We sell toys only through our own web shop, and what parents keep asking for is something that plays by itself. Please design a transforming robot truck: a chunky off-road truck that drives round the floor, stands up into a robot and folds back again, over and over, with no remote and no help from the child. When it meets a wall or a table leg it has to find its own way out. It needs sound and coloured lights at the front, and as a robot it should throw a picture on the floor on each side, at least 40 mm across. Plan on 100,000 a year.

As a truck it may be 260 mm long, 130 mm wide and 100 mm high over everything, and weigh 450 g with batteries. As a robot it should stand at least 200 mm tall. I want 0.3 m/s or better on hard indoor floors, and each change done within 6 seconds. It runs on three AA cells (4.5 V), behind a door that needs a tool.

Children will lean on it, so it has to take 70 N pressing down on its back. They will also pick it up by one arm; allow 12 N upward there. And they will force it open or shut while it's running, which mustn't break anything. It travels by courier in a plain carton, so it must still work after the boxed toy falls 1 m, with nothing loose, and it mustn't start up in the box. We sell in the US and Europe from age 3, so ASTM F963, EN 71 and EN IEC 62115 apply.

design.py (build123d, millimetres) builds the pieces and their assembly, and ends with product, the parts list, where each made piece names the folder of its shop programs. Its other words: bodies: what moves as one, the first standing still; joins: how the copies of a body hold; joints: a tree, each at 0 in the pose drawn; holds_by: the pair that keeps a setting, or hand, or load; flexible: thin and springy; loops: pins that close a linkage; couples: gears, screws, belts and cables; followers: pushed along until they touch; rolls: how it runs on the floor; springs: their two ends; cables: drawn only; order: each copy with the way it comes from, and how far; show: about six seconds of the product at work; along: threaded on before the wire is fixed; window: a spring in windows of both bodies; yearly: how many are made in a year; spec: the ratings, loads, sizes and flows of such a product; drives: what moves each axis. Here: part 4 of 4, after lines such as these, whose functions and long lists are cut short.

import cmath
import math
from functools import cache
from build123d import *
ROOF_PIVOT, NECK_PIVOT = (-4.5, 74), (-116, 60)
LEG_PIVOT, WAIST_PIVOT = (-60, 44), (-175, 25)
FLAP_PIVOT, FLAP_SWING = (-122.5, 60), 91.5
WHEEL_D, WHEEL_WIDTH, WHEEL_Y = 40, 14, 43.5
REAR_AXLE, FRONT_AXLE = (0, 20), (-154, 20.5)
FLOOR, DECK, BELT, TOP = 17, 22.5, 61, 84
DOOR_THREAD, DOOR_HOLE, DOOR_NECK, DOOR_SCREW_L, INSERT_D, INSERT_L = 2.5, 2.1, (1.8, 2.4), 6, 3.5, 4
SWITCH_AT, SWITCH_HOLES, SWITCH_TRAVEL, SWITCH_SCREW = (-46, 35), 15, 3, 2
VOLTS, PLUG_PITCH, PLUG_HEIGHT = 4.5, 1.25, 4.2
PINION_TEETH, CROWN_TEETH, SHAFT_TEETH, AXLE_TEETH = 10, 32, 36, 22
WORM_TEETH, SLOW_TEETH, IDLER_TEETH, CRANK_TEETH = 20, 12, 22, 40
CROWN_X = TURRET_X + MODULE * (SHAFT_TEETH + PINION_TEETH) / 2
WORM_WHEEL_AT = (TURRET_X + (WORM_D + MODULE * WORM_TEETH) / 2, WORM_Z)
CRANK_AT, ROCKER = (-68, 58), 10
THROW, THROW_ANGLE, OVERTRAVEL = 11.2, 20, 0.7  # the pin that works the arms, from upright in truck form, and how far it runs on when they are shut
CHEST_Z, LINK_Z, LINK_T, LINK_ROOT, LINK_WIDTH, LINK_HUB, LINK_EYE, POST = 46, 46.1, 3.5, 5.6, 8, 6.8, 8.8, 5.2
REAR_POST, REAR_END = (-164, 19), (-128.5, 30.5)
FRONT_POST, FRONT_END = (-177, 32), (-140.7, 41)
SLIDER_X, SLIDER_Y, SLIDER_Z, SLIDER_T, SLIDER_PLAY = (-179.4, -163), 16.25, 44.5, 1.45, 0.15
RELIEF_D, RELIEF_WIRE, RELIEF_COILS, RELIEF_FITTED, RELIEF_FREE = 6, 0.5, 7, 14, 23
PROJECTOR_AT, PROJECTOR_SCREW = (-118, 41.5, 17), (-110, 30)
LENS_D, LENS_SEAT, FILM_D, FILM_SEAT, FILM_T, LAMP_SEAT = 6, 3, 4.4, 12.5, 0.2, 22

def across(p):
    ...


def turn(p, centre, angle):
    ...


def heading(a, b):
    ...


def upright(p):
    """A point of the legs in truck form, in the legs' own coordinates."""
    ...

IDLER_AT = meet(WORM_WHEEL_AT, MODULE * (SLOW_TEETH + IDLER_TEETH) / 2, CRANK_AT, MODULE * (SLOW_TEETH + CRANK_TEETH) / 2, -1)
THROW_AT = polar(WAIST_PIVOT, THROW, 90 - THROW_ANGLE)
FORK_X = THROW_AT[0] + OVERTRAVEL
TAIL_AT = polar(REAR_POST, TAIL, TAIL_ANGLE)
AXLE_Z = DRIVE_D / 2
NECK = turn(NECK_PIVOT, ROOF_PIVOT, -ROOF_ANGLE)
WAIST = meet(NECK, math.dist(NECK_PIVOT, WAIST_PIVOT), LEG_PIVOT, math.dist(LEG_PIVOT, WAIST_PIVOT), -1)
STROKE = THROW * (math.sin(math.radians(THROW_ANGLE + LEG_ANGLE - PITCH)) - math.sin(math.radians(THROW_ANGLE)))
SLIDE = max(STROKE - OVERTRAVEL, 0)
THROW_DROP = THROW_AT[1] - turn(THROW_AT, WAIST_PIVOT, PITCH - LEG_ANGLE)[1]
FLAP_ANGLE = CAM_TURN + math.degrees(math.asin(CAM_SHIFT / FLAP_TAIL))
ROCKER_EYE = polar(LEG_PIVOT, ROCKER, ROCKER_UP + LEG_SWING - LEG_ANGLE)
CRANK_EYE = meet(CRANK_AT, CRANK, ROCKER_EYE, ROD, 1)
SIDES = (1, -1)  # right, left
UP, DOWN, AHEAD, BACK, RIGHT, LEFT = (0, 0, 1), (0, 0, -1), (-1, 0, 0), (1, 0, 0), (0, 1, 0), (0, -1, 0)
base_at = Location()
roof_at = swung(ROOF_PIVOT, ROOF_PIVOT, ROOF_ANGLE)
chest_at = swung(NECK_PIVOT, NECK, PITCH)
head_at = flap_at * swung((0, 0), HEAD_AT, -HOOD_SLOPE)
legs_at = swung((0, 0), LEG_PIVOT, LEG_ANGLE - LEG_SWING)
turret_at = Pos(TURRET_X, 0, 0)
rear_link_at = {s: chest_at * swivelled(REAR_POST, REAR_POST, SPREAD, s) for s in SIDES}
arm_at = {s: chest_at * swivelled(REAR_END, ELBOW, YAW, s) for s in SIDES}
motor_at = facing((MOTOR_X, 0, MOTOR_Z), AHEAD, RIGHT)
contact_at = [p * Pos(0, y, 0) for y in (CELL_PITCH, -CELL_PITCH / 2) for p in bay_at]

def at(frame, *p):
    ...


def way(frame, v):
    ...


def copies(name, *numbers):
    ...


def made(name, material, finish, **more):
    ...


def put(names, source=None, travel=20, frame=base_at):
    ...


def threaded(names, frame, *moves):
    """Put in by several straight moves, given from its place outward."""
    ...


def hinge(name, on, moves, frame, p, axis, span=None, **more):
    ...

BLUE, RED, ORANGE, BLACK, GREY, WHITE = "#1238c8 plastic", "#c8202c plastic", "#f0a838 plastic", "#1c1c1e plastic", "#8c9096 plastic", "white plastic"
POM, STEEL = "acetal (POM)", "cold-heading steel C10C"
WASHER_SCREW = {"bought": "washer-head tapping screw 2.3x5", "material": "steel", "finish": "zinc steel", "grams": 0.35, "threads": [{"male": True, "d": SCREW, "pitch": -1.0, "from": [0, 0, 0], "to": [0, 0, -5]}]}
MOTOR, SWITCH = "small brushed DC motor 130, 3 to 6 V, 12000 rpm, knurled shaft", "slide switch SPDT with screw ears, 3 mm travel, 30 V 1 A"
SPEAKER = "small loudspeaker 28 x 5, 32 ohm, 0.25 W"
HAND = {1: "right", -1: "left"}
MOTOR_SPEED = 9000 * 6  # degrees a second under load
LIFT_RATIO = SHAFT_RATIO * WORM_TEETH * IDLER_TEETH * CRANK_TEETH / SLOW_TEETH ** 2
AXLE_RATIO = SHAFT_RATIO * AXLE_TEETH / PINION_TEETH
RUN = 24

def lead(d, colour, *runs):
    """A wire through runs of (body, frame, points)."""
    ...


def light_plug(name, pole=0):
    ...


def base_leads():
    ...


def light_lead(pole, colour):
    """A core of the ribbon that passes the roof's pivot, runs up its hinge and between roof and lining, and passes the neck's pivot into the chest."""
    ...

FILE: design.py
def projector_leads(s):
    """Round the rear link's hub, along its channel and down to the lamp."""
    hand, (x, y, z), level = HAND[s], PROJECTOR_AT, LINK_Z + LINK_T + 0.6
    on_link = lambda along, off, height: (*turn((REAR_POST[0] + along, REAR_POST[1] + off), REAR_POST, heading(REAR_POST, REAR_END)), height)
    beside = lambda pole, *points: [(u, s * v, w + 0.38 * pole) for u, v, w in points]
    return [lead(0.7, colour, ("chest", chest_at, [*light_plug(hand, pole), *beside(pole, (-167, 11.3, 51.2), (-162.5, 12.8, 52))]),
                 (f"{hand} rear link", rear_link_at[s], beside(pole, on_link(1.2, -5.8, 52.3), on_link(5, -3.6, 52.8), on_link(8, -0.3, 52.2), on_link(13, 0, level - 0.3), on_link(26, 0, level - 0.3), on_link(30, 2.5, level + 0.6))),
                 (f"{hand} arm", arm_at[s], [*beside(pole, (-131.5, 36, level + 0.6), (-125, 39.5, level + 0.3)), (x + 1.25 * pole - 0.6, s * y, level - 2), (x + 1.25 * pole, s * y, z + LAMP_SEAT + 5)]))
            for pole, colour in zip(SIDES, ("red", "black"))]


def arm_bodies(s):
    k, hand = 1 + (s < 0), HAND[s]
    return {f"{hand} rear link": [f"Rear link {hand}-1"], f"{hand} front link": [f"Front link-{k}"], f"{hand} front wheel": [f"Wheel-{k + 2}", f"Hub-{k + 2}"], f"{hand} rear wheel": [f"Wheel-{k}", f"Hub-{k}"],
            f"{hand} arm": [f"Arm {hand}-1", f"Forearm {hand}-1", f"Wheel pin-{k + 2}", *(f"Projector {part}-{k}" for part in ("tube", "lens", "film", "lamp", "screw")),
                            *copies("Forearm screw", 2 * k - 1, 2 * k), *copies("Shoulder screw", 2 * k - 1, 2 * k)]}


def arm_joints(s):
    hand, level = HAND[s], LINK_Z + LINK_T / 2
    return [hinge(f"{hand} shoulder", "chest", f"{hand} rear link", chest_at, (REAR_POST[0], s * REAR_POST[1], level), (0, 0, s)),
            hinge(f"{hand} guide", "chest", f"{hand} front link", chest_at, (FRONT_POST[0], s * FRONT_POST[1], level), (0, 0, s)),
            hinge(f"{hand} elbow", f"{hand} rear link", f"{hand} arm", arm_at[s], (REAR_END[0], s * REAR_END[1], level), (0, 0, s)),
            hinge(f"{hand} front wheel", f"{hand} arm", f"{hand} front wheel", arm_at[s], (FRONT_AXLE[0], s * WHEEL_Y, FRONT_AXLE[1]), LEFT),
            hinge(f"{hand} rear wheel", "base", f"{hand} rear wheel", base_at, (REAR_AXLE[0], s * WHEEL_Y, REAR_AXLE[1]), LEFT)]


def arm_loops(s):
    hand = HAND[s]
    return [{"between": [f"{hand} front link", f"{hand} arm"], "at": at(arm_at[s], FRONT_END[0], s * FRONT_END[1], LINK_Z + LINK_T / 2), "axis": way(chest_at, UP)},
            {"between": ["slider", f"{hand} rear link"], "type": "slot", "at": at(rear_link_at[s], TAIL_AT[0], s * TAIL_AT[1], CHEST_Z - 0.8), "axis": way(chest_at, UP), "along": list(RIGHT)}]


def arm_steps(s):
    k, hand, frame, out, inward = 1 + (s < 0), HAND[s], arm_at[s], (0, s, 0), (0, -s, 0)
    return [
        {"group": f"{hand} projector", "steps": [put(f"Projector tube-{k}"), put(f"Projector lens-{k}", DOWN, 8, frame), put(f"Projector film-{k}", UP, 14, frame), put(f"Projector lamp-{k}", UP, 12, frame)]},
        {"group": f"{hand} shoulder", "steps": [put(f"Forearm {hand}-1"), put([f"Rear link {hand}-1", f"Front link-{k}"], UP, 10, frame), put(copies("Shoulder screw", 2 * k - 1, 2 * k), UP, 10, frame)]},
        {"group": f"{hand} arm", "steps": [put(f"Arm {hand}-1"), put(f"@{hand} shoulder", inward, 25, frame), put(f"Forearm screw-{2 * k - 1}", inward, 14, frame), put(f"Forearm screw-{2 * k}", out, 20, frame),
                                           put(f"@{hand} projector", inward, 20, frame), put(f"Projector screw-{k}", inward, 12, frame),
                                           put(f"Wheel-{k + 2}", out, 20, frame), put(f"Wheel pin-{k + 2}", out, 20, frame), put(f"Hub-{k + 2}", out, 10, frame)]}]


product = {
    "name": "Transforming robot truck",
    "yearly": 100000,
    "pieces": {
        **{k: v for finish, names in (
            (BLUE, ["Rear body", "Shin block", "Roof", "Lining", "Hood", "Flap", "Arm right", "Arm left"]),
            (BLACK, ["Chassis", "Battery door", "Bay cover", "Hinge cap", "Roof hinge", "Chest floor", "Head", "Windscreen", "Wheel"]),
            (ORANGE, ["Shin guard", "Badge", "Forearm right", "Forearm left", "Projector tube"]),
            (RED, ["Leg frame", "Leg shell"]), (GREY, ["Hub", "Belt"])) for name in names for k, v in made(name, "ABS", finish).items()},
        **{k: v for name in ("Pinion", "Worm wheel", "Crank gear", "Rocker", "Clutch hub") for k, v in made(name, POM, WHITE).items()},
        **{k: v for name in ("Crown gear", "Axle crown", "Worm", "Idler gear", "Rod", "Clutch disc", "Gearbox right", "Gearbox left") for k, v in made(name, "PA6", WHITE).items()},
        **{k: v for name in ("Turret carrier", "Turret cover", "Slider", "Fork", "Front link", "Rear link right", "Rear link left") for k, v in made(name, POM, BLACK).items()},
        **{k: v for name in ("Wheel pin", "Pivot pin", "Throw pin", "Upright shaft", "Cross shaft", "Drive shaft", "Crown pin", "Hex shaft") for k, v in made(name, STEEL, "nickel").items()},
        **made("Shaft gear", POM, "yellow plastic"), **made("Drive wheel", "PP", WHITE), **made("Drive tyre", "TPE", "grey rubber"),
        **made("Bumper lens", "PC", "clear"), **made("Projector lens", "acrylic", "clear"), **made("Projector film", "PET", "clear"),
        **made("Clutch spring", "spring steel", "steel"), **made("Relief spring", "spring steel", "steel"),
        **{k: v for name in ("Plus contact", "End contact", "Bridge contact", "Rear bridge contact") for k, v in made(name, "spring steel", "nickel", flexible=name != "Plus contact").items()},
        **made("Main board", "FR4", "green"), **made("Light board", "FR4", "green"),
        "Motor": {"bought": MOTOR, "material": "steel", "finish": "zinc steel", "grams": 16.6},
        "Motor shaft": {"bought": MOTOR, "material": "steel", "finish": "steel", "grams": 0.3},
        "Speaker basket": {"bought": SPEAKER, "material": "zinc steel", "finish": "zinc steel", "grams": 5.2},
        "Speaker cone": {"bought": SPEAKER, "material": "paper or polyester film", "finish": "black", "grams": 0.16, "flexible": True},
        "Speaker gasket": {"bought": SPEAKER, "material": "grey board", "finish": "grey", "grams": 0.08},
        "Speaker terminals": {"bought": SPEAKER, "material": "epoxy board with solder pads", "finish": "green", "grams": 0.03},
        "Switch": {"bought": SWITCH, "material": "steel", "finish": "zinc steel", "grams": 1},
        "Switch lever": {"bought": SWITCH, "material": POM, "finish": BLACK, "grams": 0.1},
        "Turret bush": {"bought": "flanged plain bush 4 x 5.5 x 4, flange 9.5, plastic", "material": "filled pa6 with solid lubricant", "finish": "dark grey plastic", "grams": 0.12},
        "Cell": {"bought": "CELL AA"},
        "Projector lamp": {"bought": "LED 5"},
        **{f"{name} screw": {"bought": "TAPPING 2.3x6"} for name in ("Mounting", "Turret", "Board", "Shin", "Roof", "Projector")},
        **{f"{name} screw": {"bought": "TAPPING 2.3x8"} for name in ("Gearbox", "Body", "Cap", "Speaker", "Leg", "Hood", "Head", "Forearm")},
        "Switch screw": {"bought": "TAPPING 2x5"},
        **{f"{name} screw": WASHER_SCREW for name in ("Crank", "Clutch", "Contact", "Shoulder")},
        "Door screw": {"bought": "captive thread-rolling screw M2.5x6 with a relieved neck", "material": "steel", "finish": "zinc steel", "grams": 0.37,
                       "threads": [{"male": True, "d": DOOR_THREAD, "pitch": 0.45, "from": [0, 0, -DOOR_NECK[1]], "to": [0, 0, -DOOR_SCREW_L]}]},
        "Door insert": {"bought": "INSERT M2.5x4"},
    },
    "bodies": {
        "base": ["Chassis-1"],
        "rotor": ["Motor shaft-1", "Pinion-1"],
        "crown gear": ["Crown gear-1"],
        "upright shaft": ["Upright shaft-1", "Shaft gear-1", "Worm-1", "Pinion-2"],
        "worm wheel": ["Worm wheel-1"],
        "idler": ["Idler gear-1"],
        "crank": ["Crank gear-1", "Crank screw-1"],
        "rod": ["Rod-1"],
        "turret": ["Turret carrier-1", "Turret cover-1", *copies("Turret screw", 1, 2)],
        "drive axle": ["Drive shaft-1", "Axle crown-1", *copies("Drive wheel", 1, 2), *copies("Drive tyre", 1, 2)],
        "switch": ["Switch lever-1"],
        "legs": ["Leg frame-1", "Leg shell-1", "Belt-1", "Badge-1", "Rocker-1", "Hex shaft-1", "Throw pin-1", *copies("Pivot pin", 3, 4), *copies("Leg screw", 1, 2, 3, 4),
                 *(f"Clutch {part}-{k}" for part in ("hub", "disc", "spring", "screw") for k in (1, 2))],
        "roof": ["Roof-1", "Windscreen-1", "Lining-1", "Roof hinge-1", *copies("Roof screw", 1, 2, 3, 4, 5, 6)],
        "chest": ["Chest floor-1", "Hood-1", "Bumper lens-1", "Light board-1", *copies("Pivot pin", 1, 2), *copies("Hood screw", 1, 2, 3, 4)],
        "head": ["Flap-1", "Head-1", "Head screw-1", *copies("Pivot pin", 5, 6)],
        "fork": ["Fork-1", "Relief spring-1"],
        "slider": ["Slider-1"],
        **arm_bodies(1), **arm_bodies(-1),
    },
    "joins": [[a, b, "press"] for a, b in [
        ("Pinion-1", "Motor shaft-1"), ("Pinion-2", "Upright shaft-1"), ("Shaft gear-1", "Upright shaft-1"), ("Worm-1", "Upright shaft-1"),
        ("Axle crown-1", "Drive shaft-1"), ("Door insert-1", "Chassis-1"),
        ("Turret bush-1", "Chassis-1"), ("Throw pin-1", "Leg frame-1"), ("Wheel pin-3", "Arm right-1"), ("Wheel pin-4", "Arm left-1"),
        *(link for k in (1, 2) for link in [
            (f"Wheel pin-{k}", "Chassis-1"), (f"Drive wheel-{k}", "Drive shaft-1"), (f"Drive tyre-{k}", f"Drive wheel-{k}"),
            (f"Cross shaft-{k}", "Gearbox right-1"), (f"Clutch hub-{k}", "Hex shaft-1"), (f"Pivot pin-{k}", "Chest floor-1"), (f"Pivot pin-{k + 2}", "Leg frame-1"), (f"Pivot pin-{k + 4}", "Flap-1")])]]
    + [[a, b, "glue"] for a, b in [  # cemented, so that no small part comes off
        ("Windscreen-1", "Roof-1"), ("Badge-1", "Leg shell-1"), ("Bumper lens-1", "Chest floor-1"), *((f"Hub-{k}", f"Wheel-{k}") for k in (1, 2, 3, 4)),
        *((f"Shin guard-{k}", "Shin block-1") for k in (1, 2)), *((f"Projector {part}-{k}", f"Projector tube-{k}") for part in ("lens", "film", "lamp") for k in (1, 2))]],
    "joints": [
        hinge("crank", "base", "crank", base_at, (CRANK_AT[0], 10, CRANK_AT[1]), LEFT),
        hinge("idler", "base", "idler", base_at, across(IDLER_AT), LEFT),
        hinge("worm wheel", "base", "worm wheel", base_at, across(WORM_WHEEL_AT), LEFT),
        hinge("upright shaft", "base", "upright shaft", turret_at, (0, 0, DECK), UP),
        hinge("crown gear", "base", "crown gear", base_at, (CROWN_X, 0, 28), UP),
        hinge("rotor", "base", "rotor", motor_at, (0, 0, 0), DOWN),
        hinge("turret", "upright shaft", "turret", turret_at, (0, 0, DECK - 3), UP),
        hinge("drive axle", "turret", "drive axle", turret_at, (0, 0, AXLE_Z), LEFT),
        hinge("rod", "crank", "rod", base_at, (CRANK_EYE[0], 2.2, CRANK_EYE[1]), LEFT),
        hinge("legs", "base", "legs", base_at, across(LEG_PIVOT), RIGHT),
        hinge("roof", "base", "roof", base_at, across(ROOF_PIVOT), RIGHT),
        hinge("chest", "roof", "chest", base_at, across(NECK), LEFT),
        # from the hood's ledge to where the upright roof lifts it; a finger can tip it a little further
        hinge("head", "chest", "head", chest_at, across(FLAP_PIVOT), RIGHT, [-FLAP_ANGLE, FLAP_SWING - FLAP_ANGLE]),
        {"name": "slider", "type": "slide", "on": "chest", "moves": "slider", "at": at(chest_at, FORK_X + SLIDE, 0, SLIDER_Z), "axis": way(chest_at, BACK), "range": [-SLIDE - 0.02, 0.6]},
        {"name": "fork", "type": "slide", "on": "chest", "moves": "fork", "at": at(chest_at, FORK_X + SLIDE, 0, SLIDER_Z), "axis": way(chest_at, BACK), "range": [-STROKE - 0.1, 0.6]},
        {"name": "switch", "type": "slide", "on": "base", "moves": "switch", "at": [*SWITCH_AT, DECK], "axis": list(BACK), "range": [0, SWITCH_TRAVEL], "holds_by": ["Switch lever-1", "Switch-1"]},
        *arm_joints(1), *arm_joints(-1),
    ],
    "loops": [
        {"between": ["rod", "legs"], "at": [ROCKER_EYE[0], 2.2, ROCKER_EYE[1]], "axis": list(RIGHT)},
        {"between": ["legs", "chest"], "at": list(across(WAIST)), "axis": list(RIGHT)},
        {"between": ["fork", "legs"], "type": "slot", "at": at(legs_at, *across(upright(THROW_AT))), "axis": list(RIGHT), "along": way(chest_at, UP)},
        {"between": ["slider", "legs"], "type": "slot", "at": at(legs_at, *across(upright(THROW_AT))), "axis": list(RIGHT), "along": way(chest_at, (-OVERTRAVEL, 0, THROW_DROP))},
        *arm_loops(1), *arm_loops(-1),
    ],
    "couples": [
        {"follows": "idler", "drive": "crank", "ratio": -CRANK_TEETH / SLOW_TEETH, "between": ["Idler gear-1", "Crank gear-1"]},
        {"follows": "worm wheel", "drive": "idler", "ratio": -IDLER_TEETH / SLOW_TEETH, "between": ["Worm wheel-1", "Idler gear-1"]},
        {"follows": "upright shaft", "drive": "worm wheel", "ratio": WORM_TEETH, "between": ["Worm-1", "Worm wheel-1"]},
        {"follows": "crown gear", "drive": "upright shaft", "ratio": -SHAFT_TEETH / PINION_TEETH, "between": ["Crown gear-1", "Shaft gear-1"]},
        {"follows": "rotor", "drive": "crown gear", "ratio": CROWN_TEETH / PINION_TEETH, "between": ["Pinion-1", "Crown gear-1"]},
        {"follows": "turret", "drive": "drive axle", "ratio": -AXLE_TEETH / PINION_TEETH, "between": ["Pinion-2", "Axle crown-1"]},
    ],
    "followers": [{"joint": "head", "between": ["Flap-1", "Lining-1"], "toward": -1}],
    "springs": [{"copy": "Relief spring-1", "window": True, **{end: [body, at(chest_at, SLIDE + (sum(SLIDER_X) + s * RELIEF_FITTED) / 2, 0, SLIDER_Z)] for end, body, s in (("from", "fork", -1), ("to", "slider", 1))}}],
    # The lift asks 0.12 N m of the crank, about 0.18 with friction; slipping the clutches asks up to 0.4, which is 1.2 mN m at the motor.
    # The same motor drives the axle, and turns the turret when the wheels stall against a wall; only the crank is listed
    "drives": [{"joint": "crank", "by": ["Motor-1", "Motor shaft-1"], "rated": 0.2, "peak": 0.4, "speed": MOTOR_SPEED / LIFT_RATIO}],
    "rolls": {"along": list(AHEAD), "wheels": [["drive axle", "Drive tyre-1"], ["right rear wheel", "Wheel-1"], ["left rear wheel", "Wheel-2"]], "driven_by": "drive axle"},
    # One rail: 4.5 V from three AA cells, 0.6 A, through the slide switch, then a 0.75 A resettable fuse and the polarity guard Q4 on the main board.
    # Motor, 0.45 A: MOSFET Q1, shunt R6 and plug J2; the voice chip stops it after a second's stall. Speaker, 0.08 A at most: transistor Q2, R7 and plug J3.
    # D3 and C4 carry the voice chip through a bump that shakes a cell off its tab.
    # Bumper lamps, 9 mA each, flashed by MOSFET Q3, and projector lamps, 20 mA each, always on: plug J4, the three-core ribbon and the light board.
    "cables": [*base_leads(), *(light_lead(pole, colour) for pole, colour in ((-2, "red"), (0, "black"), (2, "green"))), *projector_leads(1), *projector_leads(-1)],
    # Gears, crank, rod, clutch dogs and the slider's rails are greased as they go in.
    "order": [
        {"group": "upright shaft", "steps": [put("Upright shaft-1"), put("Shaft gear-1", DOWN, 22), put("Worm-1", UP, 16)]},
        {"group": "crown gear", "steps": [put("Crown pin-1"), put("Crown gear-1", DOWN, 12)]},
        {"group": "motor", "steps": [put(["Motor-1", "Motor shaft-1"]), put("Pinion-1", AHEAD, 8)]},
        {"group": "gearbox", "steps": [put("Gearbox right-1"), put(copies("Cross shaft", 1, 2), LEFT, 35), put("Idler gear-1", LEFT, 35), put("Worm wheel-1", LEFT, 35), put("Crank gear-1", LEFT, 35), put("Crank screw-1", RIGHT, 10),
                                       put("Rod-1", LEFT, 25), put("Rocker-1", LEFT, 35), put("@upright shaft", LEFT, 30), put("@crown gear", LEFT, 30), threaded("@motor", base_at, (5.1, 0, 0), (0, -30, 0)),
                                       put("Gearbox left-1", LEFT, 20), put(copies("Gearbox screw", 1, 2, 3), LEFT, 12)]},
        {"group": "drive axle", "steps": [put("Drive shaft-1"), put("Axle crown-1", RIGHT, 15), put("Drive wheel-1", RIGHT, 8), put("Drive wheel-2", LEFT, 8), put("Drive tyre-1", RIGHT, 6), put("Drive tyre-2", LEFT, 6)]},
        {"group": "shins", "steps": [put("Shin block-1"), put(copies("Shin guard", 1, 2), AHEAD, 10)]},
        {"group": "legs", "steps": [put("Leg shell-1"), put("Belt-1", AHEAD, 10, legs_at), put("Badge-1", AHEAD, 10, legs_at), put("Leg frame-1", BACK, 20, legs_at), put(copies("Leg screw", 1, 2, 3, 4), BACK, 10, legs_at),
                                    put("Throw pin-1", RIGHT, 32)]},
        *({"group": f"{HAND[s]} clutch", "steps": [put(f"Clutch hub-{k}"), *(put(f"Clutch {part}-{k}", (0, s, 0), 12) for part in ("disc", "spring", "screw"))]} for k, s in zip((1, 2), SIDES)),
        *arm_steps(1), *arm_steps(-1),
        {"group": "slider", "steps": [put("Fork-1"), put("Relief spring-1", UP, 10, chest_at), put("Slider-1", UP, 10, chest_at)]},
        {"group": "head", "steps": [put("Flap-1"), put("Head-1", DOWN, 10, head_at), put("Head screw-1", UP, 10, head_at)]},
        {"group": "roof", "steps": [put("Roof-1"), threaded("Windscreen-1", roof_at, (8, 0, 0), (0, 0, -30))]},
        # the neck is pinned before the roof covers its axis
        {"group": "top", "steps": [put("Chest floor-1"), put("Bumper lens-1", AHEAD, 10, chest_at), put("Light board-1", UP, 25, chest_at), put("@head", UP, 40, chest_at),
                                   put("Pivot pin-5", RIGHT, 30), put("Pivot pin-6", LEFT, 30), put("Lining-1", BACK, 30, roof_at),
                                   put("Pivot pin-1", RIGHT, 30), put("Pivot pin-2", LEFT, 30), put("@roof", UP, 50, roof_at), put(copies("Roof screw", 1, 2, 3, 4), DOWN, 10, roof_at)]},
        {"group": "rear body", "steps": [put("Rear body-1"), threaded("Roof hinge-1", base_at, (0, 0, -4.3), (-11, 0, 0), (-7, 0, 4), (0, 0, 45)), put(copies("Hinge cap", 1, 2), DOWN, 60), put(copies("Cap screw", 1, 2, 3, 4), DOWN, 60),
                                         put("@top", UP, 40, roof_at), put(copies("Roof screw", 5, 6), DOWN, 10, roof_at)]},
        put("Chassis-1"), put("Turret bush-1", DOWN, 22), put("Door insert-1", DOWN, 10),
        *(threaded(f"{name} contact-1", p, (1.2, 0, 0), (0, 0, 25)) for name, p in zip(("Plus", "End", "Bridge", "Rear bridge"), contact_at)), put(copies("Contact screw", 1, 2, 3, 4), UP, 10),
        put([f"Speaker {part}-1" for part in ("basket", "cone", "gasket", "terminals")], UP, 10), put("Bay cover-1", UP, 45), put(copies("Speaker screw", 1, 2), UP, 10),
        put(["Switch-1", "Switch lever-1"], UP, 15), put(copies("Switch screw", 1, 2), UP, 10), put("Main board-1", UP, 10), put(copies("Board screw", 1, 2), UP, 10),
        put("@gearbox", UP, 35), put(copies("Mounting screw", 1, 2), UP, 55),
        put("Turret carrier-1", DOWN, 25), put("Pinion-2", DOWN, 20), put("@drive axle", DOWN, 22), put("Turret cover-1", DOWN, 12), put(copies("Turret screw", 1, 2), DOWN, 12),
        # the hexagon shaft slides through legs and rocker on any flat; the clutches are pressed on against each other, and the first cycle times the legs
        put("@shins", UP, 60), put(copies("Shin screw", 1, 2), UP, 10), put("@legs", UP, 50), put("Hex shaft-1", RIGHT, 65), put("@right clutch", RIGHT, 25), put("@left clutch", LEFT, 25),
        # all four plugs go into the main board now; the ribbon's far end is led up between the hinge's arms and hangs free
        put("@rear body", UP, 70), put(copies("Body screw", 1, 2, 3, 4), DOWN, 70),
        # the waist is pinned before the arms cover its axis
        put("Pivot pin-3", RIGHT, 30), put("Pivot pin-4", LEFT, 30), threaded("@slider", chest_at, (0, 0, 10), (-6, 0, 0), (0, 0, 29), (-50, 0, 0)), put("@right arm", UP, 40, chest_at), put("@left arm", UP, 40, chest_at),
        # the ribbon is slid sideways over the lining's edge; it and the projectors' leads are plugged into the open light board, and the hood goes on last
        put("Hood-1", UP, 60, chest_at), put(copies("Hood screw", 1, 2), DOWN, 60, chest_at), *(threaded(f"Hood screw-{k}", chest_at, (0, 0, -50), (0, 70 * s, 0)) for k, s in zip((3, 4), SIDES)),
        *(put(f"{part}-{k}", (0, s, 0)) for k, s in zip((1, 2), SIDES) for part in ("Wheel", "Wheel pin", "Hub")),
        put(copies("Cell", 1, 2, 3), DOWN, 20), threaded("Battery door-1", base_at, (2.2, 0, 0), (0, 0, -10)), put("Door screw-1", DOWN, 10),
    ],
    "show": [{"light": True, "seconds": 0.3},
             {"move": {"crank": RUN, "drive axle": RUN * LIFT_RATIO / AXLE_RATIO}, "seconds": 0.7, "steady": True},
             {"move": {"crank": 120}, "seconds": 1.6, "steady": True},
             {"move": {"crank": 120 + RUN, "drive axle": 2 * RUN * LIFT_RATIO / AXLE_RATIO}, "seconds": 0.7, "steady": True},
             {"move": {"crank": 360}, "seconds": 3.5, "steady": True}],
    # loads: a child leans on the rear body, or pulls at an arm; the clutches' highest slip, at the legs and at the crank
    "spec": {"grams": 385, "volts": VOLTS, "loads": [{"on": "Rear body-1", "newtons": 70, "way": list(DOWN)}, {"on": "Arm left-1", "newtons": 12, "way": list(UP)},
                                                     {"joint": "legs", "newton_metres": 0.46}, {"joint": "crank", "newton_metres": 0.4}]},
}
